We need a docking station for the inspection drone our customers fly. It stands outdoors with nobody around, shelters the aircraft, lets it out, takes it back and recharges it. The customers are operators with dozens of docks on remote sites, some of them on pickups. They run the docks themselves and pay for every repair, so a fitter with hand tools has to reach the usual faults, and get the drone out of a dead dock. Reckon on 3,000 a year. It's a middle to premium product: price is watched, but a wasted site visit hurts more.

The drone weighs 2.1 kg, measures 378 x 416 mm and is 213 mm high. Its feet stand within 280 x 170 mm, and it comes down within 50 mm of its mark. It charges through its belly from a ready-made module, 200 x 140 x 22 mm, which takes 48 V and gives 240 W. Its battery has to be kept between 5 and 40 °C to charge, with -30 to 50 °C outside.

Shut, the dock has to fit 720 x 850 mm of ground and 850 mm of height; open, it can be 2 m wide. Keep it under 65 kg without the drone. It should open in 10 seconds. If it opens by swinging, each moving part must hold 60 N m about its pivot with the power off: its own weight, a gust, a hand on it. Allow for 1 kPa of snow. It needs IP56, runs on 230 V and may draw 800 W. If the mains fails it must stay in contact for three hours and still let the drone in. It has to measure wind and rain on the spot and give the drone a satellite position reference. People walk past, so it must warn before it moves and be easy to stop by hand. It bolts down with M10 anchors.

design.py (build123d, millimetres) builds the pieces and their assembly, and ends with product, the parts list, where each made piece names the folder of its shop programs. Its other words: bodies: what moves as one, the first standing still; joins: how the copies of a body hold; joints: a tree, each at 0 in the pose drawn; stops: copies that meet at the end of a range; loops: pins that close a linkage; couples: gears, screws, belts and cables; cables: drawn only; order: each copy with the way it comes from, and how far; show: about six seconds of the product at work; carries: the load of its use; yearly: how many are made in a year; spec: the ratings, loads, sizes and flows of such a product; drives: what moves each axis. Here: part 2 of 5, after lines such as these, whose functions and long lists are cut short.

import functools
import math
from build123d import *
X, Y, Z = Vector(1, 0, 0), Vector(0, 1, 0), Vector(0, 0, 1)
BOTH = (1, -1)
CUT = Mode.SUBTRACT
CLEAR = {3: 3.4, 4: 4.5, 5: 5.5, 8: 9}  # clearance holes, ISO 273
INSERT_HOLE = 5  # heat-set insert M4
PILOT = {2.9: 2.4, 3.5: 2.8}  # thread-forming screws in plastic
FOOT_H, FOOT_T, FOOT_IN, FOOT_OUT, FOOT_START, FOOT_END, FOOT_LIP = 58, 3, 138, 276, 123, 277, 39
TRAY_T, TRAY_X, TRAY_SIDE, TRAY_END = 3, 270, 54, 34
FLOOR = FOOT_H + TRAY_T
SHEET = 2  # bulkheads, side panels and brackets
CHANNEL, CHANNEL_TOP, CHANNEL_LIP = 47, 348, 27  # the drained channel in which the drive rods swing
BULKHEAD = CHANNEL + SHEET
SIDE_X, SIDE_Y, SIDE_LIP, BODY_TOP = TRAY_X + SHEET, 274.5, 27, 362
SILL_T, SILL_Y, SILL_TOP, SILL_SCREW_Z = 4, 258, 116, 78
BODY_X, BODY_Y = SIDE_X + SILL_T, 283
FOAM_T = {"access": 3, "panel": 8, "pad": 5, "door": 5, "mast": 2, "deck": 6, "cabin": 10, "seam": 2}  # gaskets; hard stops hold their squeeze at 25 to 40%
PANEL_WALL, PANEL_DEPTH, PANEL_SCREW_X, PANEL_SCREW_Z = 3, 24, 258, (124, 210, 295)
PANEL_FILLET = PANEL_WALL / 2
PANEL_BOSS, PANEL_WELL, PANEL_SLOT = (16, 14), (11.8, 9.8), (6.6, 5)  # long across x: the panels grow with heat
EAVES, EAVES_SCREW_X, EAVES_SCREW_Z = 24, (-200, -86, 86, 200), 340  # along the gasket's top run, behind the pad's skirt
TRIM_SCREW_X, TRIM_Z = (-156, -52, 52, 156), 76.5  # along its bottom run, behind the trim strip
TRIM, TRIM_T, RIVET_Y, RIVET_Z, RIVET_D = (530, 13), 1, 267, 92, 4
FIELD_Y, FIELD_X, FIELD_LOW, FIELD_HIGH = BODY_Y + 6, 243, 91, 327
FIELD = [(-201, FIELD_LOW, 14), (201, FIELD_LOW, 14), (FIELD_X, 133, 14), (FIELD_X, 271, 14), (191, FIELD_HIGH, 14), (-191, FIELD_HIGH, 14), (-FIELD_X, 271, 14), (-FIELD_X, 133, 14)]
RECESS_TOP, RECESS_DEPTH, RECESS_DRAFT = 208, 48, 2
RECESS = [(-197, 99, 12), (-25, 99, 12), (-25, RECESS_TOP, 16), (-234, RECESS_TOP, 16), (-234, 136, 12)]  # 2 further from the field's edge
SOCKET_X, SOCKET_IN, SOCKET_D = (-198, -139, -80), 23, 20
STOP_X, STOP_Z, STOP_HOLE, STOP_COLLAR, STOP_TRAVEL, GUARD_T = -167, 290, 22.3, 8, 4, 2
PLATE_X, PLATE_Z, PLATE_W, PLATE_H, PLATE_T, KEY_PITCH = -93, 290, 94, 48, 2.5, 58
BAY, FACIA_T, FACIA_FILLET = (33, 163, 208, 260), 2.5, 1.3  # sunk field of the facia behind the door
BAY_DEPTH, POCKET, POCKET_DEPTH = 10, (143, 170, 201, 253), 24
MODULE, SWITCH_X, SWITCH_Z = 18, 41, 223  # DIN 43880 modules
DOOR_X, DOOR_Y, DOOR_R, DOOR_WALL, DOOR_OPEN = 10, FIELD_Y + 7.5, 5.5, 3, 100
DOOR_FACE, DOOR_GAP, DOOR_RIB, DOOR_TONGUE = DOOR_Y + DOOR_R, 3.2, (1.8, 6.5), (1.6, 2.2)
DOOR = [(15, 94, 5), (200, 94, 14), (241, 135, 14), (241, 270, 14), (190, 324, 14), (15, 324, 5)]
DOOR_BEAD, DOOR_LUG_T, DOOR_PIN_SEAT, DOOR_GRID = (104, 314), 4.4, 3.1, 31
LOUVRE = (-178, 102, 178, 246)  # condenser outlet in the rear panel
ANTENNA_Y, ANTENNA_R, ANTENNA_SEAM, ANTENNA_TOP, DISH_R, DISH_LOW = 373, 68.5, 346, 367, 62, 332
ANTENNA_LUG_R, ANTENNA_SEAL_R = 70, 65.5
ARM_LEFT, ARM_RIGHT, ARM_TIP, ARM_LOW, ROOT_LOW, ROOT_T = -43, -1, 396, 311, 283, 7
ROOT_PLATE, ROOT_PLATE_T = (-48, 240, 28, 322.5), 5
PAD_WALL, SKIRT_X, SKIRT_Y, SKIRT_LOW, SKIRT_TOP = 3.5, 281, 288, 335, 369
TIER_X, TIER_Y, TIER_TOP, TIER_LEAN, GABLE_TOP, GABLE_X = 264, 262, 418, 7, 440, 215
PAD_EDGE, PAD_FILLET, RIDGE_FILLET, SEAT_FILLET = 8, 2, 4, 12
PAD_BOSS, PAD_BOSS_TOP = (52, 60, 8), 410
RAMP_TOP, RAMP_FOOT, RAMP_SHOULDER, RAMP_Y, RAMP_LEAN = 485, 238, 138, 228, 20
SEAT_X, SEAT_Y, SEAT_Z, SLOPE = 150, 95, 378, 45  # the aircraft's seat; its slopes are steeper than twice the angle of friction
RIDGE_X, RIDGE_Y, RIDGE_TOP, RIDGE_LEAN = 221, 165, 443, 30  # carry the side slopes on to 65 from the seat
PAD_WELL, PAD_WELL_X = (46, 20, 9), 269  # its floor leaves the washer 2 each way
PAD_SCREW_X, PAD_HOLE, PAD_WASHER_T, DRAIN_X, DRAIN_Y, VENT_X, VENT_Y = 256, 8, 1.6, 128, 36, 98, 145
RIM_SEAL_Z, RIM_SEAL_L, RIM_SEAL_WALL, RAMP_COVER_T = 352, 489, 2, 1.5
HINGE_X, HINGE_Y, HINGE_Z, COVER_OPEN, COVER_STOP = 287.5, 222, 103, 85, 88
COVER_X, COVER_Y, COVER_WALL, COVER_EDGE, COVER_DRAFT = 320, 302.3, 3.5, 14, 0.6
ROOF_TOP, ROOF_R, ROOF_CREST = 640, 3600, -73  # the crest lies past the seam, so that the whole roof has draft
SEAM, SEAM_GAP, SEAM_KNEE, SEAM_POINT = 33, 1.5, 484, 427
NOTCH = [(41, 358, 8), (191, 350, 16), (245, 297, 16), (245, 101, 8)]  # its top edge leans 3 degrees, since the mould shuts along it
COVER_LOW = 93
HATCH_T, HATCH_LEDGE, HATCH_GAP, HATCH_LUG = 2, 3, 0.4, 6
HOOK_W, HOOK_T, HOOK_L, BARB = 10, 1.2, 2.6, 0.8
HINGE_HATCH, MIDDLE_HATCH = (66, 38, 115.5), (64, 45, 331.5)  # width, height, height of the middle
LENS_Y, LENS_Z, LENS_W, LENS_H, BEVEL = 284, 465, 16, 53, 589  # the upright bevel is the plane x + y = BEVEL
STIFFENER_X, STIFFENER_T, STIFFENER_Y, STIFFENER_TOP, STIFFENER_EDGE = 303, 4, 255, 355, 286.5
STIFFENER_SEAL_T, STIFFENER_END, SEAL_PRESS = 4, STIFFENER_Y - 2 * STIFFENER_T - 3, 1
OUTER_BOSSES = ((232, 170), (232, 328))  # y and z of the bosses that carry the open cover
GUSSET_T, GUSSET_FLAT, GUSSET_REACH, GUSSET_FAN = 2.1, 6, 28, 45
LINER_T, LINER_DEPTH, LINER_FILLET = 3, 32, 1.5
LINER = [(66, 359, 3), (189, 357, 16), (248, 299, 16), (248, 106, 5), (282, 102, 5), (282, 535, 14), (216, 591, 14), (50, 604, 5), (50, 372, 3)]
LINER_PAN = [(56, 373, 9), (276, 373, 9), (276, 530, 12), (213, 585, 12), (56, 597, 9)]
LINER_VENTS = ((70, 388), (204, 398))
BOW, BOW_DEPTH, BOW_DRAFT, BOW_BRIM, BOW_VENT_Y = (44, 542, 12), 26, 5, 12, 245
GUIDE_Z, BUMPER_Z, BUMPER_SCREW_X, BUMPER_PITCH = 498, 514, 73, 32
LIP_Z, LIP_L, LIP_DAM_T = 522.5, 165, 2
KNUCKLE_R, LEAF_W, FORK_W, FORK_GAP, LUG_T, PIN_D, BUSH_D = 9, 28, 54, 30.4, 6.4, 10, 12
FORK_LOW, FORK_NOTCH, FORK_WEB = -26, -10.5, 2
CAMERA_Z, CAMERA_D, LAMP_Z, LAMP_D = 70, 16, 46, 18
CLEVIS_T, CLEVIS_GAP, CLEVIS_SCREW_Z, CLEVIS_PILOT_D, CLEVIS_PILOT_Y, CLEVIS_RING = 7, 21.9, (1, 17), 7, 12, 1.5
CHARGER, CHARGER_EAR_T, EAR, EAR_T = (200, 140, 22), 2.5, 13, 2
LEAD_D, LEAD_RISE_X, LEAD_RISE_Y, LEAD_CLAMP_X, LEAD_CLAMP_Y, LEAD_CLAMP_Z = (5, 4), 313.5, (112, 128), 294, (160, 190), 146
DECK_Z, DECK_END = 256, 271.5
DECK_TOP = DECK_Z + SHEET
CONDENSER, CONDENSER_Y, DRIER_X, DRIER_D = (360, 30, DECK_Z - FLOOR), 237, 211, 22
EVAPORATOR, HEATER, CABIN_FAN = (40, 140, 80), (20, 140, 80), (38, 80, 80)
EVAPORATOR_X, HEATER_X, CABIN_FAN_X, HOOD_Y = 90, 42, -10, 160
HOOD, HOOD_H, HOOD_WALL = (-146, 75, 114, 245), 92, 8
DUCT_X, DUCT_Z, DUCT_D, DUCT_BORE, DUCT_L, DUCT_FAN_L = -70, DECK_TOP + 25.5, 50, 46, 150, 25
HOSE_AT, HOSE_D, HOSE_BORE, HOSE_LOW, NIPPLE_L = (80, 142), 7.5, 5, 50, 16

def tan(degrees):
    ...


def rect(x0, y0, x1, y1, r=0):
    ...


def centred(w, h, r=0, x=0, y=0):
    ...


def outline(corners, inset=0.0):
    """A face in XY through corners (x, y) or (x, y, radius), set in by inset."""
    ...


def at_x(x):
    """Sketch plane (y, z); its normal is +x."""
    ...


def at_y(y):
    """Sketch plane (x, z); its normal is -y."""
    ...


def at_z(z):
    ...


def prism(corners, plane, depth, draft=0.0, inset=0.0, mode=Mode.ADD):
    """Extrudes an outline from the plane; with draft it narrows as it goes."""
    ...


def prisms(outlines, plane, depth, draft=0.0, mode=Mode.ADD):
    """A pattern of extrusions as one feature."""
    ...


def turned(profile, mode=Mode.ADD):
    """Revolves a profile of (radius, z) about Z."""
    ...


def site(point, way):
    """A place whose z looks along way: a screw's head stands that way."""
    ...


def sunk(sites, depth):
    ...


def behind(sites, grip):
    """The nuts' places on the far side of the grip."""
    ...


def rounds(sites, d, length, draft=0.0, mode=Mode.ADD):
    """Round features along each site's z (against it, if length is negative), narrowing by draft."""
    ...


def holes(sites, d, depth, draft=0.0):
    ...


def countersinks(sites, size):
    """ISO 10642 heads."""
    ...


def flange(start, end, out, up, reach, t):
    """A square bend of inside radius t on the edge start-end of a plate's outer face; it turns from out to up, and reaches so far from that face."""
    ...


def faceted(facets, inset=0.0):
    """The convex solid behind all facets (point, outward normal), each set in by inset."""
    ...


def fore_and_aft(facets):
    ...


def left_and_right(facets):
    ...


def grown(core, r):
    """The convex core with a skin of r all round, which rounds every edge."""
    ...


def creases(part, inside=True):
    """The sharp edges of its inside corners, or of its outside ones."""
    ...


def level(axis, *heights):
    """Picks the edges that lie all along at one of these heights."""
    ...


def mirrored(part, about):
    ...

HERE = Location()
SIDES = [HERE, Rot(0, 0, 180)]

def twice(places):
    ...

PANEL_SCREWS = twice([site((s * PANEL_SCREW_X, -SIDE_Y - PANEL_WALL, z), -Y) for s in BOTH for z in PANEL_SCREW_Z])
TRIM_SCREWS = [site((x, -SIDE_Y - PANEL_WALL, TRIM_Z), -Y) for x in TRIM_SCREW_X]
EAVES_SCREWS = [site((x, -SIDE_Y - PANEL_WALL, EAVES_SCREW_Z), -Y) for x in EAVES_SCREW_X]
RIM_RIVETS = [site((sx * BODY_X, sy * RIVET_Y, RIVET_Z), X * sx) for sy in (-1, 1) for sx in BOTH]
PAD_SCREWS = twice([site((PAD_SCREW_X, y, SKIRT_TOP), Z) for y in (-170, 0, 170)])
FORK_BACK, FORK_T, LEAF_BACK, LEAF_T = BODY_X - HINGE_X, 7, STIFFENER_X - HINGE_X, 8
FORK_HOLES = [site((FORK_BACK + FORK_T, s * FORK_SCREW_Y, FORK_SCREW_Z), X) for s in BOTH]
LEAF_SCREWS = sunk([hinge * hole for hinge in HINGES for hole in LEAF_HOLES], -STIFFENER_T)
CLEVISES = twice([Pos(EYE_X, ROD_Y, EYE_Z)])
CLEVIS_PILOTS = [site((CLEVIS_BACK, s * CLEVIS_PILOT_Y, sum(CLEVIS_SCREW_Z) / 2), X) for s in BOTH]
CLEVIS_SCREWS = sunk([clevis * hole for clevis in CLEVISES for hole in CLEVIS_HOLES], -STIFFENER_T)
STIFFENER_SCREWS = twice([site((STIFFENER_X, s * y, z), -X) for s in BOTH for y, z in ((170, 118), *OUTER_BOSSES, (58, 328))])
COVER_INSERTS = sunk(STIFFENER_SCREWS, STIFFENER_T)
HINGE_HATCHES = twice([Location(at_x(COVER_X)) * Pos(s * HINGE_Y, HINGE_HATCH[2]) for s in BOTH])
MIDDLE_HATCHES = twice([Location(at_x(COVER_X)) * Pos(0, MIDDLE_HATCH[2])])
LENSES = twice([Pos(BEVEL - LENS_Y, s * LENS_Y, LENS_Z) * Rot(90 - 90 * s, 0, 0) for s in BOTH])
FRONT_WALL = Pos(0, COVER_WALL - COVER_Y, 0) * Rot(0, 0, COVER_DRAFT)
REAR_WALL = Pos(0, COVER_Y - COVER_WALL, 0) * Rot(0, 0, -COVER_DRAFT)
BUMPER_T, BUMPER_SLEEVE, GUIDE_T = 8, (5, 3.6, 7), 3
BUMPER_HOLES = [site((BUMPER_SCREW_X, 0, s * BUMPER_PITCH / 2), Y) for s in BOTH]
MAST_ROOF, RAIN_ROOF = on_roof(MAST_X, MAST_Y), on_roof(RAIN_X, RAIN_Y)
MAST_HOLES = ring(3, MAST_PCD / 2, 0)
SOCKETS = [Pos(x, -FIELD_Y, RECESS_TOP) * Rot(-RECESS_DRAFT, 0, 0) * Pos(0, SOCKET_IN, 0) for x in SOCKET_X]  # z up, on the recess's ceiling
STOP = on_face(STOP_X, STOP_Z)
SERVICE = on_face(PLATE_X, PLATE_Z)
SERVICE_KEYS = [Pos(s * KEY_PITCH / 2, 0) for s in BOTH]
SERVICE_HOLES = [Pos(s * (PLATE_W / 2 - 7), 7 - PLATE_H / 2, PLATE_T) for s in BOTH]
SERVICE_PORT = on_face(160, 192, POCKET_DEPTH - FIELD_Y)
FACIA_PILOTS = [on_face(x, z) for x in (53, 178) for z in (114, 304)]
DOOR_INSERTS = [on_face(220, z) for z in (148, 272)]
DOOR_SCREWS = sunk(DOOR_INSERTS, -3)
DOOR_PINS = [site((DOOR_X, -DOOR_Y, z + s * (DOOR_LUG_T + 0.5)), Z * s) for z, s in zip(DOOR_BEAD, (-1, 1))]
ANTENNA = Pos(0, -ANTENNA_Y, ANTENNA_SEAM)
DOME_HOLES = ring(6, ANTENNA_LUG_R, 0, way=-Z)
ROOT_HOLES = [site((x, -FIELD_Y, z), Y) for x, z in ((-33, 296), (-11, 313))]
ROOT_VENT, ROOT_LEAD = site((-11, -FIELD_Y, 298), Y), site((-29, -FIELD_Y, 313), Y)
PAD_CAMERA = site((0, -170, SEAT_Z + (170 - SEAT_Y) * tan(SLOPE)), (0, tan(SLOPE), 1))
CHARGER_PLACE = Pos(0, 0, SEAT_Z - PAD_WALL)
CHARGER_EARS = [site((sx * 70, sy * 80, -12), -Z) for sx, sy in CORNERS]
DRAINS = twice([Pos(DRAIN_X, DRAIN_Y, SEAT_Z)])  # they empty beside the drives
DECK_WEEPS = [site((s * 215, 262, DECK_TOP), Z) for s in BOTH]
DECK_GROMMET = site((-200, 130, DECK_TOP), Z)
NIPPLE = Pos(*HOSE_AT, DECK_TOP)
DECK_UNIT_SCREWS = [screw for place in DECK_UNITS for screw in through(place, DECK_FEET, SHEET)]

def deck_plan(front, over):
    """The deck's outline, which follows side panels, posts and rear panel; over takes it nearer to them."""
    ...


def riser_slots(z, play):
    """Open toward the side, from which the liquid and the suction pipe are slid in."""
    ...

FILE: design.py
def make_deck_mat():
    """Insulates the deck from beneath, and closes the gaps round it and round the pipes."""
    t = FOAM_T["deck"]
    with BuildPart() as mat:
        prism(deck_plan(BULKHEAD + 2 * SHEET, 1.5), at_z(DECK_Z), -t)
        prisms([centred(*CONDENSER[:2], 0.5, 0, CONDENSER_Y), *riser_slots(DECK_Z - t / 2, -0.5)], at_z(DECK_Z), -t, mode=CUT)
        rounds(DECK_UNIT_SCREWS, 9, t, mode=CUT)
        for places, d in (([DECK_GROMMET], 28), ([NIPPLE], HOSE_D), (DECK_WEEPS, 6)):
            holes(sunk(places, SHEET), d, t)
    return mat.part


CHIMNEY = centred(92, 76, 14, -VENT_X, VENT_Y)


def hood_body(inset):
    with BuildPart() as hood:
        prism(rect(HOOD[0], HOOD[1], HOOD[2], HOOD[3], 14), at_z(DECK_TOP), HOOD_H - inset, 3, inset)
        prism(CHIMNEY, at_z(DECK_TOP), 210, 1.5, inset)
    return hood.part


HOOD_MOUTH = Plane((0, SEAT_Y, SEAT_Z - 6), z_dir=(0, -tan(SLOPE), 1))
HOOD_INLET = centred(40, EVAPORATOR[1] + 5, 0, HOOD[2] - 8, HOOD_Y)


def make_air_hood():
    """Foam duct over evaporator, heater and fan; it feeds the pad's vent and the cross duct."""
    with BuildPart() as web:
        prism(rect(CABIN_FAN_X - 4, HOOD[1], CABIN_FAN_X + 4, HOOD[3]), at_z(DECK_TOP), HOOD_H - 2, -1)
        prism(centred(60, CABIN_FAN[1] + 4, 0, CABIN_FAN_X, HOOD_Y), at_z(DECK_TOP), CABIN_FAN[2] + 0.5, 1, mode=CUT)
        add(hood_body(2), mode=Mode.INTERSECT)
    with BuildPart() as hood:
        add(hood_body(0))
        add(hood_body(HOOD_WALL), mode=CUT)
        add(web.part)
        split(bisect_by=HOOD_MOUTH, keep=Keep.BOTTOM)
        prism(HOOD_INLET, at_z(DECK_TOP), EVAPORATOR[2] + 1, 1, mode=CUT)
        r = DUCT_D / 2 + 0.2
        prism([(DUCT_X - r - 1, DECK_TOP), (DUCT_X + r + 1, DECK_TOP), (DUCT_X + r, DUCT_Z + r, r), (DUCT_X - r, DUCT_Z + r, r)], at_y(HOOD[1] + 14), 20, mode=CUT)
        for x in (HEATER_X, CABIN_FAN_X - 12):
            prism([(x - 4, DECK_TOP), (x + 4, DECK_TOP), (x + 3.5, DECK_TOP + 10, 3), (x - 3.5, DECK_TOP + 10, 3)], at_y(HOOD[3] + 1), HOOD_WALL + 3, mode=CUT)
    return hood.part


def tube(d, bore, length):
    with BuildPart() as piece:
        with BuildSketch():
            Circle(d / 2)
            Circle(bore / 2, mode=CUT)
        extrude(amount=length)
    return piece.part


def make_cross_duct():
    return tube(DUCT_D, DUCT_BORE, DUCT_L)


# Front and rear panel. Both are drawn as the front one.

SWITCH_WINDOW = rect(SWITCH_X - 0.5, SWITCH_Z - 23, SWITCH_X + 5 * MODULE + 0.5, SWITCH_Z + 23, 1)
LOUVRE_DEPTH = FIELD_Y - CONDENSER_Y - CONDENSER[1] / 2 - PANEL_WALL - 1
PANEL_RIM = BODY_Y - PANEL_DEPTH


def panel_body(inset, front):
    """The panel as a solid: its rim, the raised field and what is sunk in that. The field's step is rounded in its inside corners only: gaskets lie up to its outside ones."""
    with BuildPart() as body:
        prism([(-BODY_X, 0), (BODY_X, 0), (BODY_X, BODY_TOP, 5), (-BODY_X, BODY_TOP, 5)], at_y(-PANEL_RIM), PANEL_DEPTH - inset, 1, inset)
        fillet(body.faces().sort_by(Axis.Y)[0].edges().filter_by(lambda e: e.center().Z > FLOOR), max(3.5 - inset, PANEL_FILLET))
        prism(FIELD, at_y(inset - BODY_Y), FIELD_Y - BODY_Y, 15, 0.8 * inset)
        fillet(body.faces().sort_by(Axis.Y)[0].edges() if inset else creases(body.part), PANEL_FILLET)
        add(panel_dents(inset, front), mode=CUT)
    return body.part


def panel_dents(inset, front):
    """The recess of the sockets, or of the louvre, and the room before its mouth."""
    corners, depth = (RECESS, RECESS_DEPTH) if front else (rect(*LOUVRE, 10), LOUVRE_DEPTH)
    with BuildPart() as dent:
        prism(corners, at_y(-FIELD_Y), -depth - inset, RECESS_DRAFT, -inset)
        fillet(dent.faces().sort_by(Axis.Y)[-1].edges(), PANEL_FILLET + inset)
        prism(rect(-BODY_X, 0, BODY_X, BODY_TOP), at_y(inset - FIELD_Y), 2 * PANEL_WALL)
        fillet(creases(dent.part), PANEL_FILLET + PANEL_WALL - inset)
    return dent.part


PANEL_FOOT = Plane((0, -PANEL_RIM, FLOOR + 0.5), z_dir=(0, -tan(3), 1))
WELL_DEPTH = BODY_Y - SIDE_Y - PANEL_WALL


def panel_screws(front):
    return PANEL_SCREWS[:6] + (TRIM_SCREWS + EAVES_SCREWS if front else [])


def oblongs(size, screws):
    """Slots across x about each screw, as seen from the front."""
    return [centred(*size, size[1] / 2 - 0.3, screw.position.X, screw.position.Z) for screw in screws]


def end_panel(front, drilled):
    with BuildPart() as dent:
        add(panel_dents(PANEL_WALL, front))
        add(panel_dents(0, front), mode=CUT)
        split(bisect_by=at_y(-PANEL_RIM - 1), keep=Keep.BOTTOM)
    with BuildPart() as panel:
        add(panel_body(0, front))
        add(panel_body(PANEL_WALL, front), mode=CUT)
        add(dent.part)
        split(bisect_by=PANEL_FOOT, keep=Keep.TOP)
        prism(centred(*TRIM, 1, 0, TRIM_Z) if front else rect(-BODY_X + 8, FLOOR + 7.5, BODY_X - 8, FLOOR + 9), at_y(-BODY_Y), -TRIM_T, mode=CUT)
        screws = panel_screws(front)
        prisms(oblongs(PANEL_BOSS, screws), at_y(2 - BODY_Y), 2 - WELL_DEPTH - PANEL_WALL, 1)
        prisms(oblongs(PANEL_WELL, screws), at_y(-BODY_Y), -WELL_DEPTH, 1, CUT)
        prisms(oblongs(PANEL_SLOT, screws), at_y(-SIDE_Y), PANEL_WALL, mode=CUT)
        if drilled:
            holes(RIM_RIVETS[:2], RIVET_D + 1.5, SILL_T)
    return panel.part


SERVICE_PILOTS = [SERVICE * hole * Pos(0, 0, -PLATE_T) for hole in SERVICE_HOLES]


def make_front_panel(drilled=True):
    with BuildPart() as panel:
        add(end_panel(True, drilled))
        prism(rect(RECESS[-1][0], RECESS_TOP - 20, RECESS[1][0], RECESS_TOP + 20, 10), at_y(-FIELD_Y), -0.5, inset=-0.6, mode=CUT)
        prism(rect(*BAY, 8), at_y(-FIELD_Y), -PANEL_WALL, inset=-FACIA_T - 0.5, mode=CUT)
        prism(rect(*BAY, 8), at_y(-FIELD_Y), -1, 45, -FACIA_T - 1.5, CUT)  # lead-in, which also clears the facia's fillet
        holes([STOP], STOP_HOLE, PANEL_WALL)  # IEC 60947-5-1, 22 mm
        prism(centred(KEY_PITCH + 22, 22, 3, PLATE_X, PLATE_Z), at_y(-FIELD_Y), -PANEL_WALL, mode=CUT)
        rounds(sunk(SERVICE_PILOTS + FACIA_PILOTS, 2), 6.4, -8, 1)
        holes(SERVICE_PILOTS + FACIA_PILOTS, PILOT[2.9], 8, 0.5)
        rounds(sunk(DOOR_INSERTS, 2), 10, -10, 1)
        holes(DOOR_INSERTS, INSERT_HOLE, 9.5)
        rounds(ROOT_HOLES, CLEAR[5], PANEL_WALL, mode=CUT)
        rounds([ROOT_LEAD], 8, PANEL_WALL, mode=CUT)
        # Lugs of the door's pins
        for pin in DOOR_PINS:
            z = pin.position.Z - math.copysign(DOOR_LUG_T / 2, pin.position.Z - SWITCH_Z)
            with BuildPart(mode=Mode.PRIVATE) as lug:
                prism(centred(16, DOOR_LUG_T, 0, DOOR_X, z), at_y(-FIELD_Y), 14, 0.6)
                prism([(DOOR_X - 5, -FIELD_Y), (DOOR_X - 4.4, -DOOR_Y - 4.4, 4.3), (DOOR_X + 4.4, -DOOR_Y - 4.4, 4.3), (DOOR_X + 5, -FIELD_Y)], at_z(z - 3), 6, mode=Mode.INTERSECT)
            add(lug.part)
        if drilled:
            rounds([ROOT_VENT], 8, PANEL_WALL, mode=CUT)
            holes(sunk(DOOR_PINS, -0.1), DOOR_PIN_SEAT, DOOR_LUG_T + 0.2)
            holes(behind(SOCKETS, 0.1), SOCKET_D + 0.5, PANEL_WALL + 0.2)
    return panel.part


def make_rear_panel(drilled=True):
    with BuildPart() as panel:
        add(end_panel(False, drilled))
        slots = [centred(76, 8, 4, (column - 1.5) * 84, LOUVRE[1] + 11.5 + 13 * row) for column in range(4) for row in range(10)]
        prisms(slots, at_y(LOUVRE_DEPTH - FIELD_Y), -PANEL_WALL, mode=CUT)
    return panel.part


def make_trim_strip():
    with BuildPart() as strip:
        prism(centred(*TRIM, 1), at_z(0), TRIM_T, inset=0.5)
    return strip.part


def facia_dents(grow):
    """The sunk field, its pocket, and the room before them."""
    with BuildPart() as dents:
        prism(rect(*BAY), at_y(grow - FIELD_Y - FACIA_T), 2 * FACIA_T, inset=-10)
        for corners, depth in ((rect(*BAY, 8), BAY_DEPTH), (rect(*POCKET, 6), POCKET_DEPTH)):
            prism(corners, at_y(-FIELD_Y - FACIA_T), -FACIA_T - depth - grow, RECESS_DRAFT, -grow)
        fillet(creases(dents.part), FACIA_FILLET + FACIA_T - grow)
        fillet(creases(dents.part, False).filter_by(level(Y, *[depth + grow - FIELD_Y for depth in (BAY_DEPTH, POCKET_DEPTH)])), FACIA_FILLET + grow)
        split(bisect_by=at_y(-FIELD_Y - FACIA_T), keep=Keep.BOTTOM)
    return dents.part


FACIA_INSET = 5.5


def make_facia():
    """Guards the switchgear's terminals; the electrician takes it off to reach them."""
    with BuildPart() as facia:
        prism(DOOR, at_y(-FIELD_Y), FACIA_T, 1.5, FACIA_INSET)
        add(facia_dents(FACIA_T))
        add(facia_dents(0), mode=CUT)
        prism(SWITCH_WINDOW, at_y(BAY_DEPTH - FIELD_Y), -FACIA_T, mode=CUT)
        holes([SERVICE_PORT], 12.3, FACIA_T)
        rounds(FACIA_PILOTS, 3.2, FACIA_T, mode=CUT)
        rounds(DOOR_INSERTS, 14.6, FACIA_T, mode=CUT)
    return facia.part


DOOR_RIM = FIELD_Y + DOOR_GAP
BEAD_RIM = DOOR_Y - 4
DOOR_WELLS = sunk(DOOR_INSERTS, FIELD_Y - DOOR_FACE)


def door_body(inset):
    with BuildPart() as tray:
        prism(DOOR, at_y(-DOOR_RIM), DOOR_FACE - DOOR_RIM - inset, 2, inset)
        fillet(tray.faces().sort_by(Axis.Y)[0].edges(), 3.7 - inset)
    return tray.part


def bead_body(inset):
    """The half-round back of the door, in which its pins turn."""
    r, end = DOOR_R - 0.1 - inset, inset * 1.6
    with BuildPart() as bead:
        prism([(DOOR_X - r - 0.2, -BEAD_RIM), (DOOR_X - r, -DOOR_Y - r, r - 0.1), (DOOR_X + r, -DOOR_Y - r, r - 0.1), (DOOR_X + r + 0.2, -BEAD_RIM)], at_z(DOOR_BEAD[0] - 1), DOOR_BEAD[1] - DOOR_BEAD[0] + 2)
        prism(rect(DOOR_X - 9, DOOR_BEAD[0] + end, DOOR_X + 9, DOOR_BEAD[1] - end), at_y(-BEAD_RIM), 12, 0.6, mode=Mode.INTERSECT)
    return bead.part


def door_mouth(grow=0.0):
    """Thins the rim to a tongue, which sinks into the gasket with little force"""
    with BuildPart() as mouth:
        prism(DOOR, at_y(-DOOR_RIM), DOOR_TONGUE[1] + grow, 2, DOOR_TONGUE[0] - grow)
    return mouth.part


def make_door(drilled=True):
    inner, (rib, depth) = DOOR_FACE - DOOR_WALL, DOOR_RIB
    with BuildPart() as grid:
        prisms([centred(rib, 260, 0, DOOR[0][0] + DOOR_GRID * k - 8, 209) for k in range(1, 7)], at_y(-inner - 0.5), -depth - 0.5, 1)
        prisms([centred(260, rib, 0, 128, 209 + DOOR_GRID * (k + 0.5)) for k in range(-3, 3)], at_y(-inner - 0.5), -depth - 0.5, 1)
        add(door_body(1), mode=Mode.INTERSECT)
    with BuildPart() as door:
        add(door_body(0))
        add(bead_body(0))
        prism(rect(DOOR_X + 3, DOOR_BEAD[0] + 1, DOOR[0][0] + 1.5, DOOR_BEAD[1] - 1), at_y(-BEAD_RIM), 6.5, 1)
        add(door_body(DOOR_WALL), mode=CUT)
        add(door_mouth(), mode=CUT)
        add(bead_body(DOOR_WALL), mode=CUT)
        add(grid.part)
        rounds(sunk(DOOR_WELLS, 1), 14, FIELD_Y + 1 - DOOR_FACE, 1)
        holes(DOOR_WELLS, 10, DOOR_FACE - FIELD_Y - 3, 1)
        holes(DOOR_SCREWS, CLEAR[4], 3)
        if drilled:
            holes(sunk(DOOR_PINS, DOOR_LUG_T), 3.2, 6)
    return door.part


def frame_gasket(corners, width, t):
    with BuildPart() as gasket:
        prism(corners, at_z(0), t)
        prism(corners, at_z(0), t, inset=width, mode=CUT)
    return gasket.part


def make_door_gasket():
    return frame_gasket(DOOR, 5, FOAM_T["door"])


GASKET_X = (PANEL_SCREW_X - 14.5, BODY_X - PANEL_WALL - 0.5)
GASKET_HOLE = (PANEL_BOSS[0] - 1, PANEL_BOSS[1] - 1)


def make_panel_gasket():
    # Seals the electronics bay
    t, (inner, x) = FOAM_T["panel"], GASKET_X
    low, top = FOOT_H + TRAY_END, CHANNEL_TOP - EAVES + 0.5
    with BuildPart() as gasket:
        prism(rect(-x, low - t, x, top + t, 4), at_z(0), t)
        prisms([rect(-inner, low, inner, top, 8), *oblongs(GASKET_HOLE, PANEL_SCREWS[:6])], at_z(0), t, mode=CUT)
    return gasket.part


def make_post_gasket():
    # Closes the cabin's air loop between a post and the rear panel; about its screw
    t, w = FOAM_T["panel"], GASKET_X[1] - GASKET_X[0]
    with BuildPart() as gasket:
        prism(centred(w, 116, 3), at_z(0), t)
        prisms(oblongs(GASKET_HOLE, [HERE]), at_z(0), t, mode=CUT)
    return gasket.part


def make_service_plate():
    with BuildPart() as plate:
        prism(centred(PLATE_W, PLATE_H, 6), at_z(0), PLATE_T, 1.5)
        for key in SERVICE_KEYS:
            prism(centred(15.4, 19.4, 2.2, key.position.X), at_z(0), PLATE_T, mode=CUT)
        prism(centred(11.4, 20.4, 5.7), at_z(0), PLATE_T, mode=CUT)
        holes(SERVICE_HOLES, 3.2, PLATE_T)
    return plate.part


# Positioning antenna, about the middle of its seam

ARM_ROOT = ANTENNA_Y - FIELD_Y
ARM_TAPER = (ARM_TIP - FIELD_Y) * tan(DOOR_OPEN - 90)
# The arm's right flank is the stop of the door.
ARM_FLANK = DOOR_X - DOOR_R / math.cos(math.radians(DOOR_OPEN - 90)) + (DOOR_Y - FIELD_Y) * tan(DOOR_OPEN - 90)
ARM_KNEE = ARM_ROOT - (ARM_FLANK - ARM_RIGHT) / tan(DOOR_OPEN - 90)
ARM_NOSE, ARM_RAKE, ARM_WEB, ARM_BLEND, DISH_WALL = ANTENNA_Y - ARM_TIP, 26, 33, 14, 2.5
ARM_PLAN = [(ARM_LEFT, ARM_ROOT + 1), (ARM_LEFT, ARM_NOSE, 6), (ARM_FLANK - ARM_TAPER, ARM_NOSE, 6), (ARM_RIGHT, ARM_KNEE), (ARM_RIGHT, ARM_ROOT + 1)]
DISH_LEAD = Pos(ROOT_LEAD.position.X, 44, DISH_LOW + DISH_WALL - ANTENNA_SEAM)


def arm_body(inset):
    rake = Plane((0, ARM_NOSE + 1, DISH_LOW - ANTENNA_SEAM), z_dir=(0, 1, tan(ARM_RAKE)))
    with BuildPart() as arm:
        prism(ARM_PLAN, at_z(0), ARM_LOW + inset - ANTENNA_SEAM, 1.5, inset - (ANTENNA_SEAM - DOOR[-1][1] + 3) * tan(1.5))
        split(bisect_by=rake.offset(inset), keep=Keep.TOP)
    return arm.part


def dish_room():
    """The inside of the dish, and of the arm's tip beneath it."""
    floor = DISH_LOW + DISH_WALL - ANTENNA_SEAM
    with BuildPart() as room:
        add(arm_body(DISH_WALL))
        prism(rect(-60, -60, 60, ARM_WEB), at_z(floor), -30, 2.5, mode=Mode.INTERSECT)
        turned([(0, floor), (DISH_R - DISH_WALL, floor, 1), (DISH_R - DISH_WALL + 0.8, 0), (0, 0)])
    return room.part

def make_antenna_bracket(machined=True):
    low, wall, under = DISH_LOW - ANTENNA_SEAM, DISH_WALL, at_z(ARM_LOW - ANTENNA_SEAM)
    root = rect(ARM_LEFT, ARM_ROOT - ROOT_T, ARM_RIGHT, ARM_ROOT + 1, 1)
    with BuildPart() as pocket:
        prism(ARM_PLAN, under, ANTENNA_SEAM - ARM_LOW - 3, 2, 2.2)
        prism(rect(-60, ARM_WEB + 1.5, 60, ARM_ROOT - ROOT_T), under, 40, 2, mode=Mode.INTERSECT)
    with BuildPart() as blends:  # the arm's cheeks run out into the root
        face, z = ARM_ROOT - ROOT_T + 0.5, ARM_LOW - ANTENNA_SEAM + 0.5
        prisms([centred(1.7, 40, 0, x, face - 10) for x in (ARM_LEFT + 1.25, ARM_RIGHT - 1.25)], at_z(z), -ARM_BLEND, 1)
        prism([(face + 1, z), (face - ARM_BLEND - 2, z), (face - ARM_BLEND - 2, z - 0.6), (face, z - 1, ARM_BLEND), (face, z - ARM_BLEND - 2), (face + 1, z - ARM_BLEND - 2)], at_x(ARM_LEFT), 50, mode=Mode.INTERSECT)
    with BuildPart() as bracket:
        add(arm_body(0))
        add(pocket.part, mode=CUT)
        add(blends.part)
        prism(root, under, ROOT_LOW - ARM_LOW, 1, 0.3)
        turned([(0, low), (DISH_R, low, 2), (DISH_R + 0.6, -3), (ANTENNA_R - 0.1, -3), (ANTENNA_R, 0), (0, 0)])
        rounds(DOME_HOLES, 8, 3, 2)
        add(dish_room(), mode=CUT)
        turned([(ANTENNA_SEAL_R - 1.25, -1.5), (ANTENNA_SEAL_R + 1.25, -1.5), (ANTENNA_SEAL_R + 1.4, 0), (ANTENNA_SEAL_R - 1.4, 0)], CUT)
        rounds(DOME_HOLES, CLEAR[3], 3, 2, CUT)
        holes([DISH_LEAD], 8, wall, 3)
        if machined:
            split(bisect_by=at_y(ARM_ROOT), keep=Keep.TOP)
            holes([ANTENNA.inverse() * hole for hole in ROOT_HOLES], 5, ROOT_T + 1.5)
            holes([ANTENNA.inverse() * hole for hole in (ROOT_LEAD, ROOT_VENT)], 8, ROOT_T + 1.5)
    return bracket.part


def make_antenna_backing():
    # Spreads a knock on the antenna over the panel
    with BuildPart() as plate:
        prism(rect(*ROOT_PLATE, 8), at_z(0), ROOT_PLATE_T)
        for places, d in ((ROOT_HOLES, CLEAR[5]), ((ROOT_LEAD, ROOT_VENT), 8)):
            rounds([Pos(place.position.X, place.position.Z) for place in places], d, ROOT_PLATE_T, mode=CUT)
    return plate.part


DOME_H, DOME_IN = ANTENNA_TOP - ANTENNA_SEAM, ANTENNA_R - 4.4


def dome_room(grow=0.0):
    with BuildPart() as room:
        turned([(0, 0), (DOME_IN + grow, 0), (DOME_IN - 0.5 + grow, DOME_H - 5 + grow, 2), (20, DOME_H - 2.5 + grow, 200), (0, DOME_H - 2.5 + grow)])
    return room.part


def make_antenna_dome():
    with BuildPart() as dome:
        turned([(0, 0), (ANTENNA_R, 0), (ANTENNA_R - 0.2, 7), (DOME_IN + 2.4, 8), (DOME_IN + 2, DOME_H - 2.6, 4), (20, DOME_H, 200), (0, DOME_H)])
        rounds(DOME_HOLES, 8, -9, 2)
        add(dome_room(), mode=CUT)
        holes(DOME_HOLES, PILOT[2.9], 7.5, 0.5)
    return dome.part


# Landing pad


def pad_tier(inset):
    """Its top rises to the gable that shows before and behind the ramps."""
    lean, x, low = tan(TIER_LEAN), TIER_X + 10, SKIRT_LOW + 5
    half = [(x, low), (x, TIER_TOP), (GABLE_X, TIER_TOP, 100)]
    with BuildPart() as tier:
        add(faceted(fore_and_aft([((0, TIER_Y, SKIRT_TOP), (0, 1, lean))]) + left_and_right([((TIER_X, 0, SKIRT_TOP), (1, 0, lean))]), inset))
        prism([*half, (0, GABLE_TOP, PAD_EDGE), *[(-u, *rest) for u, *rest in half[::-1]]], at_y(SKIRT_Y), 2 * SKIRT_Y, inset=inset, mode=Mode.INTERSECT)
        fillet(creases(tier.part, False).filter_by(level(Z, low + inset), reverse=True), PAD_EDGE - inset)
    return tier.part


def pad_crown(inset):
    """The two ramps, and the ridges between them."""
    flank = (RAMP_TOP - TIER_TOP, 0, RAMP_FOOT - RAMP_SHOULDER)
    ramp = [((0, 0, TIER_TOP - 18), -Z), ((0, RAMP_Y, RAMP_TOP), (0, 1, tan(RAMP_LEAN))), ((0, SEAT_Y, 0), -Y), ((0, 0, RAMP_TOP), Z)]
    ramp += left_and_right([((RAMP_FOOT, 0, TIER_TOP), flank), ((RAMP_SHOULDER + 30, 0, RAMP_TOP - 20), (0.42, 0, 1)), ((RAMP_SHOULDER - 2, 0, RAMP_TOP - 6), (0.18, 0, 1))])
    ridge = [((0, 0, TIER_TOP - 16), -Z), ((0, 0, RIDGE_TOP), Z), ((SEAT_X, 0, 0), -X), ((RIDGE_X, 0, RIDGE_TOP), (1, 0, tan(RIDGE_LEAN)))]
    ridge += fore_and_aft([((0, RIDGE_Y, RIDGE_TOP), (0, 0.7, 1)), ((0, RAMP_Y - 8, 0), Y)])
    with BuildPart() as crown:
        add([side * grown(faceted(facets, PAD_EDGE), PAD_EDGE - inset) for facets in (ramp, ridge) for side in SIDES])
        fillet(creases(crown.part).filter_by(lambda e: abs(e.center().X) > SEAT_X + 30 and e.center().Z > TIER_TOP - PAD_EDGE), RIDGE_FILLET + inset)
    return crown.part


def pad_boss(inset):
    with BuildPart() as boss:
        prism(centred(*PAD_BOSS, 0, TIER_Y - 10), at_z(SKIRT_LOW), PAD_BOSS_TOP - SKIRT_LOW - inset, 1.5, inset)
        fillet(boss.faces().sort_by(Axis.Z)[-1].edges(), PAD_FILLET + PAD_WALL - inset)
    return boss.part


def pad_body(inset):
    """The pad as a solid: skirt, tier, ramps and ridges, less the funnel of the seat. Each corner has PAD_FILLET on its inside, and one wall more on its outside."""
    hollow, full, ledge = PAD_FILLET + inset, PAD_FILLET + PAD_WALL - inset, SKIRT_TOP - inset
    funnel = [((0, 0, SEAT_Z), -Z), ((0, 0, RAMP_TOP + 40), Z), *fore_and_aft([((0, SEAT_Y, SEAT_Z), (0, tan(SLOPE), -1))]), *left_and_right([((SEAT_X, 0, SEAT_Z), (tan(SLOPE), 0, -1))])]
    above_ledge = lambda edge: edge.center().Z > ledge
    with BuildPart() as body:
        add([pad_tier(inset), pad_crown(inset)])
        add(grown(faceted(funnel, SEAT_FILLET), SEAT_FILLET + inset), mode=CUT)
        fillet(creases(body.part), hollow)
        for screw in PAD_SCREWS:
            prism(centred(*PAD_WELL, math.copysign(PAD_WELL_X, screw.position.X), screw.position.Y), at_z(SKIRT_LOW), 90, -1, (ledge - SKIRT_LOW) * tan(1) - inset, CUT)
        fillet(creases(body.part, False).filter_by(above_ledge), full)
        add([side * pad_boss(inset) for side in SIDES])
        fillet(creases(body.part).filter_by(above_ledge), hollow)
        prism(centred(2 * SKIRT_X, 2 * SKIRT_Y, 8), at_z(SKIRT_LOW), ledge - SKIRT_LOW, 0.6, inset)
        fillet(creases(body.part).filter_by(level(Z, ledge)), hollow)
        fillet(creases(body.part, False).filter_by(level(Z, ledge)), max(4 - inset, PAD_FILLET))
    return body.part


def pad_vents():
    """Supply and return of the cabin's air"""
    with BuildPart() as vents:
        prisms([centred(5.6, 50, 2.6, s * VENT_X + 11 * k, VENT_Y) for s in BOTH for k in range(-3, 4)], at_z(SEAT_Z + 80), -64, 0.6)
    return vents.part


def make_landing_pad(drilled=True):
    with BuildPart() as pad:
        add(pad_body(0))
        add(pad_body(PAD_WALL), mode=CUT)
        add(pad_vents(), mode=CUT)
        # The holes leave 2 mm each way for the moulding's scatter and for heat; the middle two are slots, and set the pad along y
        rounds(sunk(PAD_SCREWS, 2), PAD_HOLE + 6, 2 + BODY_TOP - SKIRT_TOP, 1)
        holes([screw for k, screw in enumerate(PAD_SCREWS) if k % 3 != 1], PAD_HOLE, SKIRT_TOP - BODY_TOP, 1)
        prisms([centred(PAD_HOLE, 5, 2, s * PAD_SCREW_X) for s in BOTH], at_z(SKIRT_TOP), BODY_TOP - SKIRT_TOP, 1, CUT)
        # Drains of the seat and bosses of the charger
        rounds(sunk(DRAINS, 2), 13.4, CHANNEL_TOP - SEAT_Z, 0.6)
        holes(DRAINS, 8.4, SEAT_Z - CHANNEL_TOP + 2, 0.6)
        pilots = sunk([CHARGER_PLACE * ear for ear in CHARGER_EARS], CHARGER_EAR_T)
        rounds(pilots, 7.4, -10, -1)
        holes(pilots, PILOT[3.5], 9, 0.5)
        if drilled:
            holes(sunk([PAD_CAMERA], -0.5), CAMERA_D, PAD_WALL + 1)
    return pad.part


def make_pad_gasket():
    return frame_gasket(centred(2 * BODY_X - 4, 2 * BODY_Y - 4, 6), 11, FOAM_T["pad"])


RIM_SEAL = [(0, -7), (8, -6, 5.5), (8, 6, 5.5), (0, 7)]
RIM_SEAL_BORE = [(RIM_SEAL_WALL, -4.75, 0.5), (8 - RIM_SEAL_WALL, -4.25, 3.5), (8 - RIM_SEAL_WALL, 4.25, 3.5), (RIM_SEAL_WALL, 4.75, 0.5)]
RIM_SEALS = twice([Pos(SKIRT_X, 0, SKIRT_LOW) * Rot(0, -0.6, 0) * Pos(0, RIM_SEAL_L / 2, RIM_SEAL_Z - SKIRT_LOW) * Rot(90, 0, 0)])


def make_rim_seal():
    """A hollow bulb of EPDM sponge; the stiffener's edge presses it in by 2.3, with about 60 N."""
    with BuildPart() as seal:
        prism(RIM_SEAL, at_z(0), RIM_SEAL_L)
        prism(RIM_SEAL_BORE, at_z(0), RIM_SEAL_L, mode=CUT)
    return seal.part


RAMP_COVER = Pos(0, -RAMP_Y, RAMP_TOP) * Rot(90 - RAMP_LEAN, 0, 0)


def make_ramp_cover():
    """The light plate on the front ramp; its lower edge follows the gable."""
    with BuildPart() as plate:
        prism([(-122, -59.5, 2), (0, -45.5, 100), (122, -59.5, 2), (98, -14, 22), (-98, -14, 22)], at_z(0), RAMP_COVER_T)
    return plate.part


GABLE_SEAL_UP, GABLE_SEAL_H, GABLE_SEAL_DROP = 56, 4, GABLE_TOP - TIER_TOP - 4
GABLE_SEALS = twice([Pos(0, -TIER_Y, SKIRT_TOP) * Rot(90 - TIER_LEAN, 0, 0) * Pos(0, GABLE_SEAL_UP)])


def make_gable_seal():
    """A tapered wiper lip; it presses on the liners' pans, and between these on the seam blocks."""
    drop, h = GABLE_SEAL_DROP, GABLE_SEAL_H
    with BuildPart() as seal:
        prism([(-GABLE_X, -drop), (0, 0, 100), (GABLE_X, -drop), (GABLE_X, h - drop), (0, h, 100), (-GABLE_X, h - drop)], at_z(0), 14, 6)
        for wall in (FRONT_WALL, SIDES[1] * REAR_WALL * Rot(180, 0, 0)):
            split(bisect_by=Plane(GABLE_SEALS[0].inverse() * wall * Location(at_y(LINER_DEPTH - SEAL_PRESS))), keep=Keep.BOTTOM)
    return seal.part


# Covers. Both are drawn as the right one.


@functools.cache
def cover_skin(inset):
    """The cover as a solid: flat walls, bevels and corner facets under a domed roof, all edges rounded."""
    facets = [((COVER_X, 0, 0), X), ((-70, 0, 0), -X), ((0, 0, 50), -Z), ((COVER_X, 0, 584), (34, 0, 22))]
    facets += fore_and_aft([((0, COVER_Y, 0), (tan(COVER_DRAFT), 1, 0)), ((BEVEL, 0, 0), (1, 1, 0)), ((226, 300, 600), (1.1, 19, 12)), ((COVER_X, 268, 541), (0.89, 0.84, 1))])
    dome = Solid.make_sphere(ROOF_R - COVER_EDGE, Plane((ROOF_CREST, 0, ROOF_TOP - ROOF_R), x_dir=-Z, z_dir=Y))
    return grown(faceted(facets, COVER_EDGE) & dome, COVER_EDGE - inset)


def cover_rim(right):
    """The rim as seen from the front, from above the roof to past the side wall."""
    seam = [(-SEAM, 760), (-SEAM, SEAM_KNEE, 10)] if right else [(SEAM + SEAM_GAP, 760), (SEAM + SEAM_GAP, SEAM_KNEE, 10), (SEAM_GAP / 2, SEAM_POINT, 2)]
    x, z = NOTCH[-1][:2]
    return [*seam, *NOTCH, (2 * COVER_X - x, 2 * COVER_LOW - z)]


def lens_window(inset=0.0):
    """About the middle of the lens; it runs along x, as the mould opens."""
    with BuildPart() as window:
        prism(centred(LENS_W, LENS_H, 4), at_x(16), -32, 0.6, inset - 0.15)
    return window.part


def boss_gussets():
    """About the top of a boss; six gussets spread its load into the side wall."""
    depth = COVER_X - COVER_WALL + 0.5 - STIFFENER_X - STIFFENER_T
    with BuildPart() as gussets:
        for angle in (-GUSSET_FAN, 0, GUSSET_FAN):
            prism(centred(2 * GUSSET_REACH + 2, GUSSET_T), at_z(-depth).rotated((0, 0, angle)), depth, COVER_DRAFT)
        turned([(0, 0), (GUSSET_FLAT, 0), (GUSSET_REACH, -depth), (0, -depth)], Mode.INTERSECT)
    return gussets.part


def cover_shell(right):
    rim = cover_rim(right)
    inner = COVER_X - COVER_WALL
    with BuildPart() as shell:
        add(cover_skin(0))
        add(cover_skin(COVER_WALL), mode=CUT)
        prism([*rim, (rim[-1][0], rim[0][1])], at_y(400), 800, mode=Mode.INTERSECT)
        for places, (w, h, _) in ((HINGE_HATCHES[:2], HINGE_HATCH), (MIDDLE_HATCHES[:1], MIDDLE_HATCH)):
            for place in places:
                prism(centred(w, h, 5), Plane(place), -HATCH_T, mode=CUT)
                prism(centred(w, h, 5), Plane(place), -COVER_WALL, inset=HATCH_LEDGE, mode=CUT)
                lugs_of_hooks = [centred(2.2, HOOK_W + 4, 0, s * (w / 2 - HATCH_LEDGE + 1.1)) for s in BOTH]
                prisms(lugs_of_hooks, Plane(place).offset(-COVER_WALL), -HATCH_LUG, 0.6)
        add([place * lens_window() for place in LENSES[:2]], mode=CUT)
        # Bosses of the stiffener, their gussets, and ribs of the side wall
        rounds(COVER_INSERTS[:8], 9.6, STIFFENER_X + STIFFENER_T - inner - 1, -1)
        add([Plane((STIFFENER_X + STIFFENER_T, s * y, z), x_dir=Y, z_dir=-X) * boss_gussets() for s in BOTH for y, z in OUTER_BOSSES])
        holes(COVER_INSERTS[:8], INSERT_HOLE, 10)
        for y in (-180, -60, 60, 180):
            prism(rect(y - 1, 372, y + 1, 560), at_x(inner + 0.5), -8.5, 1)
    return shell.part


ROOF_LEADS = [MAST_ROOF, RAIN_ROOF]
ROOF_SCREWS = [MAST_ROOF * hole for hole in MAST_HOLES]


def make_right_cover(drilled=True):
    with BuildPart() as cover:
        add(cover_shell(True))
        if drilled:
            holes(sunk(ROOF_LEADS, -1), 12, COVER_WALL + 2)
            holes(sunk(ROOF_SCREWS, -1), CLEAR[4], COVER_WALL + 2)
    return cover.part


def make_left_cover():
    with BuildPart() as cover:
        add(cover_shell(False))
    return cover.part


def hook_reach(size):
    return size[0] / 2 - HATCH_LEDGE - 0.1


def hatch(size):
    """Its outer face is z = 0; two hooks snap behind lugs of the cover, and let go on their 45 degree backs."""
    w, h, _ = size
    x, catch = hook_reach(size), -COVER_WALL - HATCH_LUG + 0.1
    hook = [(x - HOOK_T, -HATCH_T), (x - 0.9, catch - HOOK_L), (x, catch - HOOK_L), (x + BARB, catch - BARB - 0.3), (x + BARB, catch - BARB), (x, catch), (x, -HATCH_T)]
    with BuildPart() as hooks:
        prisms([[(s * u, v) for u, v in hook] for s in BOTH], at_y(HOOK_W / 2), HOOK_W)
        prism(centred(w + 10, HOOK_W), at_z(-HATCH_T), catch - HOOK_L, 1, mode=Mode.INTERSECT)
    with BuildPart() as lid:
        prism(centred(w, h, 5), at_z(0), -HATCH_T, inset=HATCH_GAP)
        prism(centred(18, 4, 1, 0, h / 2 + 0.4), at_z(0), -HATCH_T, mode=CUT)
        add(hooks.part)
    return lid.part


def make_hinge_hatch():
    return hatch(HINGE_HATCH)


def make_middle_hatch():
    return hatch(MIDDLE_HATCH)


ON_BEVEL = Plane((0, 0, 0), x_dir=(-1, 1, 0), z_dir=(1, 1, 0))


def make_light_lens():
    with BuildPart() as plug:
        add(lens_window(0.2))
        prism(centred(80, 80), ON_BEVEL, -COVER_WALL + 0.5, mode=Mode.INTERSECT)
    with BuildPart() as lens:
        prism(centred(LENS_W + 5, LENS_H + 9, 6.5), at_x(16), -32)
        prism(centred(80, 80), ON_BEVEL, 1, mode=Mode.INTERSECT)
        add(plug.part)
    return lens.part


def make_stiffener():
    # Carries hinges and rod, and presses the rim seal
    t = STIFFENER_T
    back, y, low, top = STIFFENER_X + t, STIFFENER_Y - 2 * t, HINGE_Z - 4, STIFFENER_TOP - 2 * t
    with BuildPart() as plate:
        prism([(-y, low, 5), (y, low, 5), (y, top), (-y, top)], at_x(STIFFENER_X), t)
        flange((back, -STIFFENER_END, top), (back, STIFFENER_END, top), Z, -X, back - STIFFENER_EDGE, t)
        for s in BOTH:
            flange((back, s * y, 140), (back, s * y, top - 3), Y * s, -X, 22, t)
            prism(rect(s * 110, 165, s * 205, 275, 15), at_x(STIFFENER_X), t, mode=CUT)
        holes(STIFFENER_SCREWS, CLEAR[4] + 1, t)
        holes(LEAF_SCREWS + CLEVIS_SCREWS, CLEAR[5] + 0.5, t)
        rounds([CLEVISES[0] * pilot for pilot in CLEVIS_PILOTS], CLEVIS_PILOT_D + 0.5, t, mode=CUT)
    return plate.part


def make_stiffener_seal():
    """Closes the way behind the stiffener, which would pass the rim seal by; the cover's two leads lie in notches of it"""
    t, wall = STIFFENER_SEAL_T, COVER_X - COVER_WALL + 1.5
    with BuildPart() as strip:
        prism(rect(STIFFENER_EDGE + 2, -STIFFENER_END - 0.5, wall, STIFFENER_END + 0.5, 0.5), at_z(-t / 2), t)
        prisms([centred(20, d, d / 2 - 0.5, LEAD_RISE_X - d / 2 + 10, y) for d, y in zip(LEAD_D, LEAD_RISE_Y)], at_z(-t / 2), t, mode=CUT)
    return strip.part


# Rim seal, corner seal, end seal, gable seal and seam block make one ring round the cabin

CORNER_SEAL_Z, END_SEAL_X = STIFFENER_TOP + STIFFENER_SEAL_T - FOAM_T["cabin"] / 2, GABLE_X - 2.5
SKIRT_FACE = (SKIRT_X - 0.2 - SEAL_PRESS, SKIRT_Y - 0.2 - SEAL_PRESS)


def end_wall(x, depth):
    """The y of what lies so far inside a cover's end wall."""
    return COVER_Y - COVER_WALL - x * tan(COVER_DRAFT) - depth


def make_corner_seal():
    """Fills a cover's corner from the stiffener's end round to the end seal, and presses on the pad's skirt."""
    t, (x, y), step = FOAM_T["cabin"], SKIRT_FACE, LINER[4][0] - 0.5
    wall, end, bevel, r = COVER_X - COVER_WALL + 0.5, end_wall(step, -0.5), BEVEL - (COVER_WALL - 0.5) * math.sqrt(2), COVER_EDGE - COVER_WALL
    outside = [(wall, STIFFENER_END), (wall, bevel - wall, r), (bevel - end, end, r), (step, end), (step, end_wall(step, LINER_T - 0.5)), (END_SEAL_X, end_wall(END_SEAL_X, LINER_T - 0.5))]
    with BuildPart() as seal:
        prism([*outside, (END_SEAL_X, y), (x, y, 7), (x, STIFFENER_END)], at_z(-t / 2), t)
    return seal.part


def make_end_seal():
    """Stands between liner and pad, from the corner seal up to the end of the gable seal."""
    t, skirt, ledge = FOAM_T["cabin"], SKIRT_FACE[1], SKIRT_TOP - SEAL_PRESS
    low, top, under = CORNER_SEAL_Z + t / 2 - 0.5, 413, LINER_PAN[0][1] + 0.3
    flat, pan = end_wall(GABLE_X, LINER_T - 0.3), end_wall(GABLE_X, LINER_DEPTH - 0.3)
    tier = lambda z: TIER_Y - SEAL_PRESS - (z - SKIRT_TOP) * tan(TIER_LEAN)
    with BuildPart() as seal:
        prism([(skirt, low), (flat, low), (flat, under + LINER_T * tan(8)), (pan, under + LINER_DEPTH * tan(8), 4.5), (pan, top), (tier(top), top), (tier(ledge), ledge), (skirt, ledge, 3)], at_x(-t / 2), t)
    return seal.part


def make_seam_block():
    """Carries the face of a liner's pan on to the middle, where it meets the other cover's block."""
    t, x = FOAM_T["cabin"], LINER_PAN[0][0] + 0.5
    side = x + LINER_DEPTH * tan(8)
    with BuildPart() as block:
        prism([(-0.6, TONGUE_T), (x + 0.5, TONGUE_T), (side - 0.5, LINER_DEPTH - 4), (side + 3, LINER_DEPTH - 0.8), (side + 3, LINER_DEPTH), (-0.6, LINER_DEPTH)], at_z(-t / 2), t)
    return block.part


SEAM_CORNER = [(302, 598), (302, 619, 6), (297, 626.8, 6), (270, 629), (270, 624.8), (292.4, 623, 8), (298.4, 613.5, 8), (298.4, 598)]


def make_seam_corner():
    """On the left cover's rim, between seam lip and roof gutter"""
    t = FOAM_T["seam"]
    with BuildPart() as seal:
        prism(SEAM_CORNER, at_x(-t / 2), t)
    return seal.part


LINER_BOSSES = [site((BUMPER_SCREW_X, LINER_DEPTH, z + s * BUMPER_PITCH / 2), Y) for z in (GUIDE_Z, BUMPER_Z) for s in BOTH]


def liner_pan(inset):
    with BuildPart() as pan:
        prism(LINER_PAN, at_y(0), inset - LINER_DEPTH, 8, inset)
        fillet(pan.faces().sort_by(Axis.Y)[-1].edges(), LINER_FILLET + LINER_T - inset)
    return pan.part


def make_liner():
    """Bonded to the inside of an end wall, which is y = 0; the gable seal presses on its pan."""
    with BuildPart() as liner:
        prism(LINER, at_y(0), -LINER_T, 3)
        add(liner_pan(0))
        fillet(creases(liner.part), LINER_FILLET)
        add(liner_pan(LINER_T), mode=CUT)
        fillet(liner.faces().sort_by(Axis.Y)[0].inner_wires()[0].edges(), LINER_FILLET + LINER_T)
        rounds(sunk(LINER_BOSSES, 1), 7.4, -12, 1)
        fillet(creases(liner.part), LINER_T / 4)
        holes(LINER_BOSSES, PILOT[3.5], 11, 0.5)
        holes([site((x, LINER_DEPTH, z), Y) for x, z in LINER_VENTS], 5, LINER_T)
    return liner.part


def make_mirrored_liner():
    return mirrored(make_liner(), Plane.XZ)


def below_roof(depth):
    """All that lies so far under the inside of the roof, which passes through the origin."""
    r = ROOF_R - COVER_WALL
    return Solid.make_sphere(r - depth, Plane((0, 0, -r), x_dir=-Z, z_dir=Y))


def bow_pan(inset):
    with BuildPart() as pan:
        prism(centred(*BOW), at_z(1), inset - BOW_DEPTH - 1, BOW_DRAFT, inset)
        fillet(pan.faces().sort_by(Axis.Z)[0].edges(), LINER_FILLET + LINER_T - inset)
    return pan.part


def make_roof_bow():
    """Bonded under a roof's free edge, with which it makes a box beam from end wall to end wall: it carries snow, and keeps the seam on its lip"""
    with BuildPart() as bow:
        prism(centred(*BOW), at_z(1), -BOW_DEPTH, 3, -BOW_BRIM)
        add(below_roof(LINER_T), mode=CUT)
        add(bow_pan(0))
        fillet(creases(bow.part), LINER_FILLET)
        add(below_roof(0), mode=Mode.INTERSECT)
        add(bow_pan(LINER_T), mode=CUT)
        fillet(bow.faces().filter_by(GeomType.SPHERE).sort_by(SortBy.AREA)[-1].inner_wires()[0].edges(), LINER_FILLET + LINER_T)
        rounds([Pos(0, s * BOW_VENT_Y, -BOW_DEPTH) for s in BOTH], 5, LINER_T, mode=CUT)
    return bow.part


def make_blade_guide():
    with BuildPart() as guide:
        prism([(84, -58, 6), (84, 58, 6), (8, 58, 20), (-27, 0, 45), (8, -58, 20)], at_y(0), -GUIDE_T, 2)
        rounds(BUMPER_HOLES, 4, GUIDE_T, mode=CUT)
    return guide.part


BUMPER_STEP = 4.5


def make_blade_bumper():
    """Stands off the liner, so that it passes the other cover's guide."""
    with BuildPart() as bumper:
        prism([(84, -28, 6), (84, 28, 6), (-30, 28, 8), (-44, 0, 24), (-30, -28, 8)], at_y(BUMPER_STEP), BUMPER_STEP - BUMPER_T, 2)
        prism(rect(63, -26, 83, 26, 5), at_y(BUMPER_STEP), BUMPER_STEP, 2)
        rounds(BUMPER_HOLES, BUMPER_SLEEVE[0], BUMPER_T, mode=CUT)
    return bumper.part


TONGUE = [(0.5, 440, 1), (0.5, 394, 4), (21, 348, 4), (62, 348, 4), (62, 356, 2), (49.5, 366, 2), (49.5, 440, 1)]
TONGUE_T = 2


def make_seam_tongue():
    """Backs the gap above the antenna, on the left cover."""
    with BuildPart() as tongue:
        prism(TONGUE, at_y(0), -TONGUE_T)
    return tongue.part


RIM_LINER = [(49.5, 358, 2), (49.5, 440, 1), (0.5, 440, 1), (0.5, 430, 2), (43.5, 358, 2)]


def make_rim_liner():
    """Carries the right cover's liner on to its slanted rim."""
    with BuildPart() as plate:
        prism(RIM_LINER, at_y(0), -TONGUE_T)
    return plate.part


SEAM_LIP = [(48, 0), (48, 4), (5, 4), (5, -0.8, 0.6), (7, -0.8, 0.6), (7, 2), (14, 2), (14, -0.8, 0.6), (16, -0.8, 0.6), (16, 2), (23, 2), (23, -0.8, 0.6), (25, -0.8, 0.6), (25, 2), (36, 2), (36, 0)]
LIP_DAM = [(6, -0.8), (SEAM, -0.8), (SEAM + SEAM_GAP, 0), (36, 0), (36, 2), (6, 2)]


def make_seam_lip():
    with BuildPart() as lip:
        prism(SEAM_LIP, at_z(-LIP_L / 2), LIP_L)
        # A cross rib near each end shuts the grooves, which are open to the weather through the seam
        for s in BOTH:
            prism(LIP_DAM, at_z(s * (LIP_L / 2 - LIP_DAM_T)), -s * LIP_DAM_T)
    return lip.part


GUTTER_ARC, GUTTER_DAM_ARC, GUTTER_LIP = 8.8, 0.06, 3.2  # the right roof presses the lip down by 2
GUTTER = [(50, 0), (49.8, 4), (37, 4), (8, 17), (8.2, 10), (10, 10), (10.3, 13), (27.5, 5.3), (28, -GUTTER_LIP), (30, -GUTTER_LIP), (30.4, 4), (35.8, 1.6), (36, 0)]  # x, depth under the roof
GUTTER_DAM = [(36, 0), (SEAM, 0), (SEAM - 0.2, -2), (30, -GUTTER_LIP), (29, 5.5), (36, 3)]


def under_roof(section, arc, middle=0.0):
    """Sweeps a section of (x, depth) along the inside of the roof, through an arc about that middle."""
    centre, r = ROOF_TOP - ROOF_R, ROOF_R - COVER_WALL
    axis = Axis((0, 0, centre), X)
    face = Plane.XZ * outline([(x, centre + math.sqrt(r**2 - (x - ROOF_CREST) ** 2) - depth) for x, depth in section])
    with BuildPart() as swept:
        revolve(face.rotate(axis, middle - arc / 2), axis, arc)
    return swept.part


def make_roof_gutter():
    """Seals the roof seam and holds its heating wire. A dam under each seam corner shuts the groove beneath the gap, so that rain leaves it over the roof"""
    with BuildPart() as gutter:
        add(under_roof(GUTTER, GUTTER_ARC))
        add([under_roof(GUTTER_DAM, GUTTER_DAM_ARC, s * (GUTTER_ARC - GUTTER_DAM_ARC) / 2) for s in BOTH])
    return gutter.part


def lugs(profile, gap, root, reach):
    """Two drafted lugs, gap apart, that stand from the plane x = root; profile is their outline in x and z."""
    with BuildPart() as pair:
        for s in BOTH:
            prism(centred(LUG_T, 90, 0, s * (gap + LUG_T) / 2), at_x(root), reach, 1.5)
        prism(profile, at_y(gap), 2 * gap, mode=Mode.INTERSECT)
    return pair.part


def cross_hole(gap):
    return [site((0, gap / 2 + LUG_T, 0), Y)]


def make_hinge_fork(drilled=True):
    """Its base ends at the foot of both lugs, notched for the knuckle's room, and a thin web runs up behind the lugs and ties them."""
    r, w, face, notch = KNUCKLE_R, FORK_W / 2, FORK_BACK + FORK_T, LEAF_W / 2 + 0.6
    half = [(w, FORK_LOW, 4), (w, 0.4 - r, 1), (notch, 0.4 - r, 0.6), (notch, FORK_NOTCH, 1)]
    with BuildPart() as fork:
        prism([*half, *[(-y, *rest) for y, *rest in half[::-1]]], at_x(FORK_BACK), FORK_T, 1.5)
        prism(rect(1 - w, FORK_NOTCH - 2, w - 1, r + 0.5, 2), at_x(FORK_BACK), FORK_WEB, 1.5)
        add(lugs([(FORK_BACK, -r - 4), (face, -r - 3), (r, 0.9 - r, 0.8 * r), (r, r - 0.3, 0.9 * r), (FORK_BACK, r + 1)], FORK_GAP, FORK_BACK, r - FORK_BACK))
        holes(FORK_HOLES, CLEAR[5] + 0.4, FORK_T, 2)
        countersinks(FORK_HOLES, 5)
        if drilled:
            holes(cross_hole(FORK_GAP), PIN_D, FORK_GAP + 2 * LUG_T)
    return fork.part
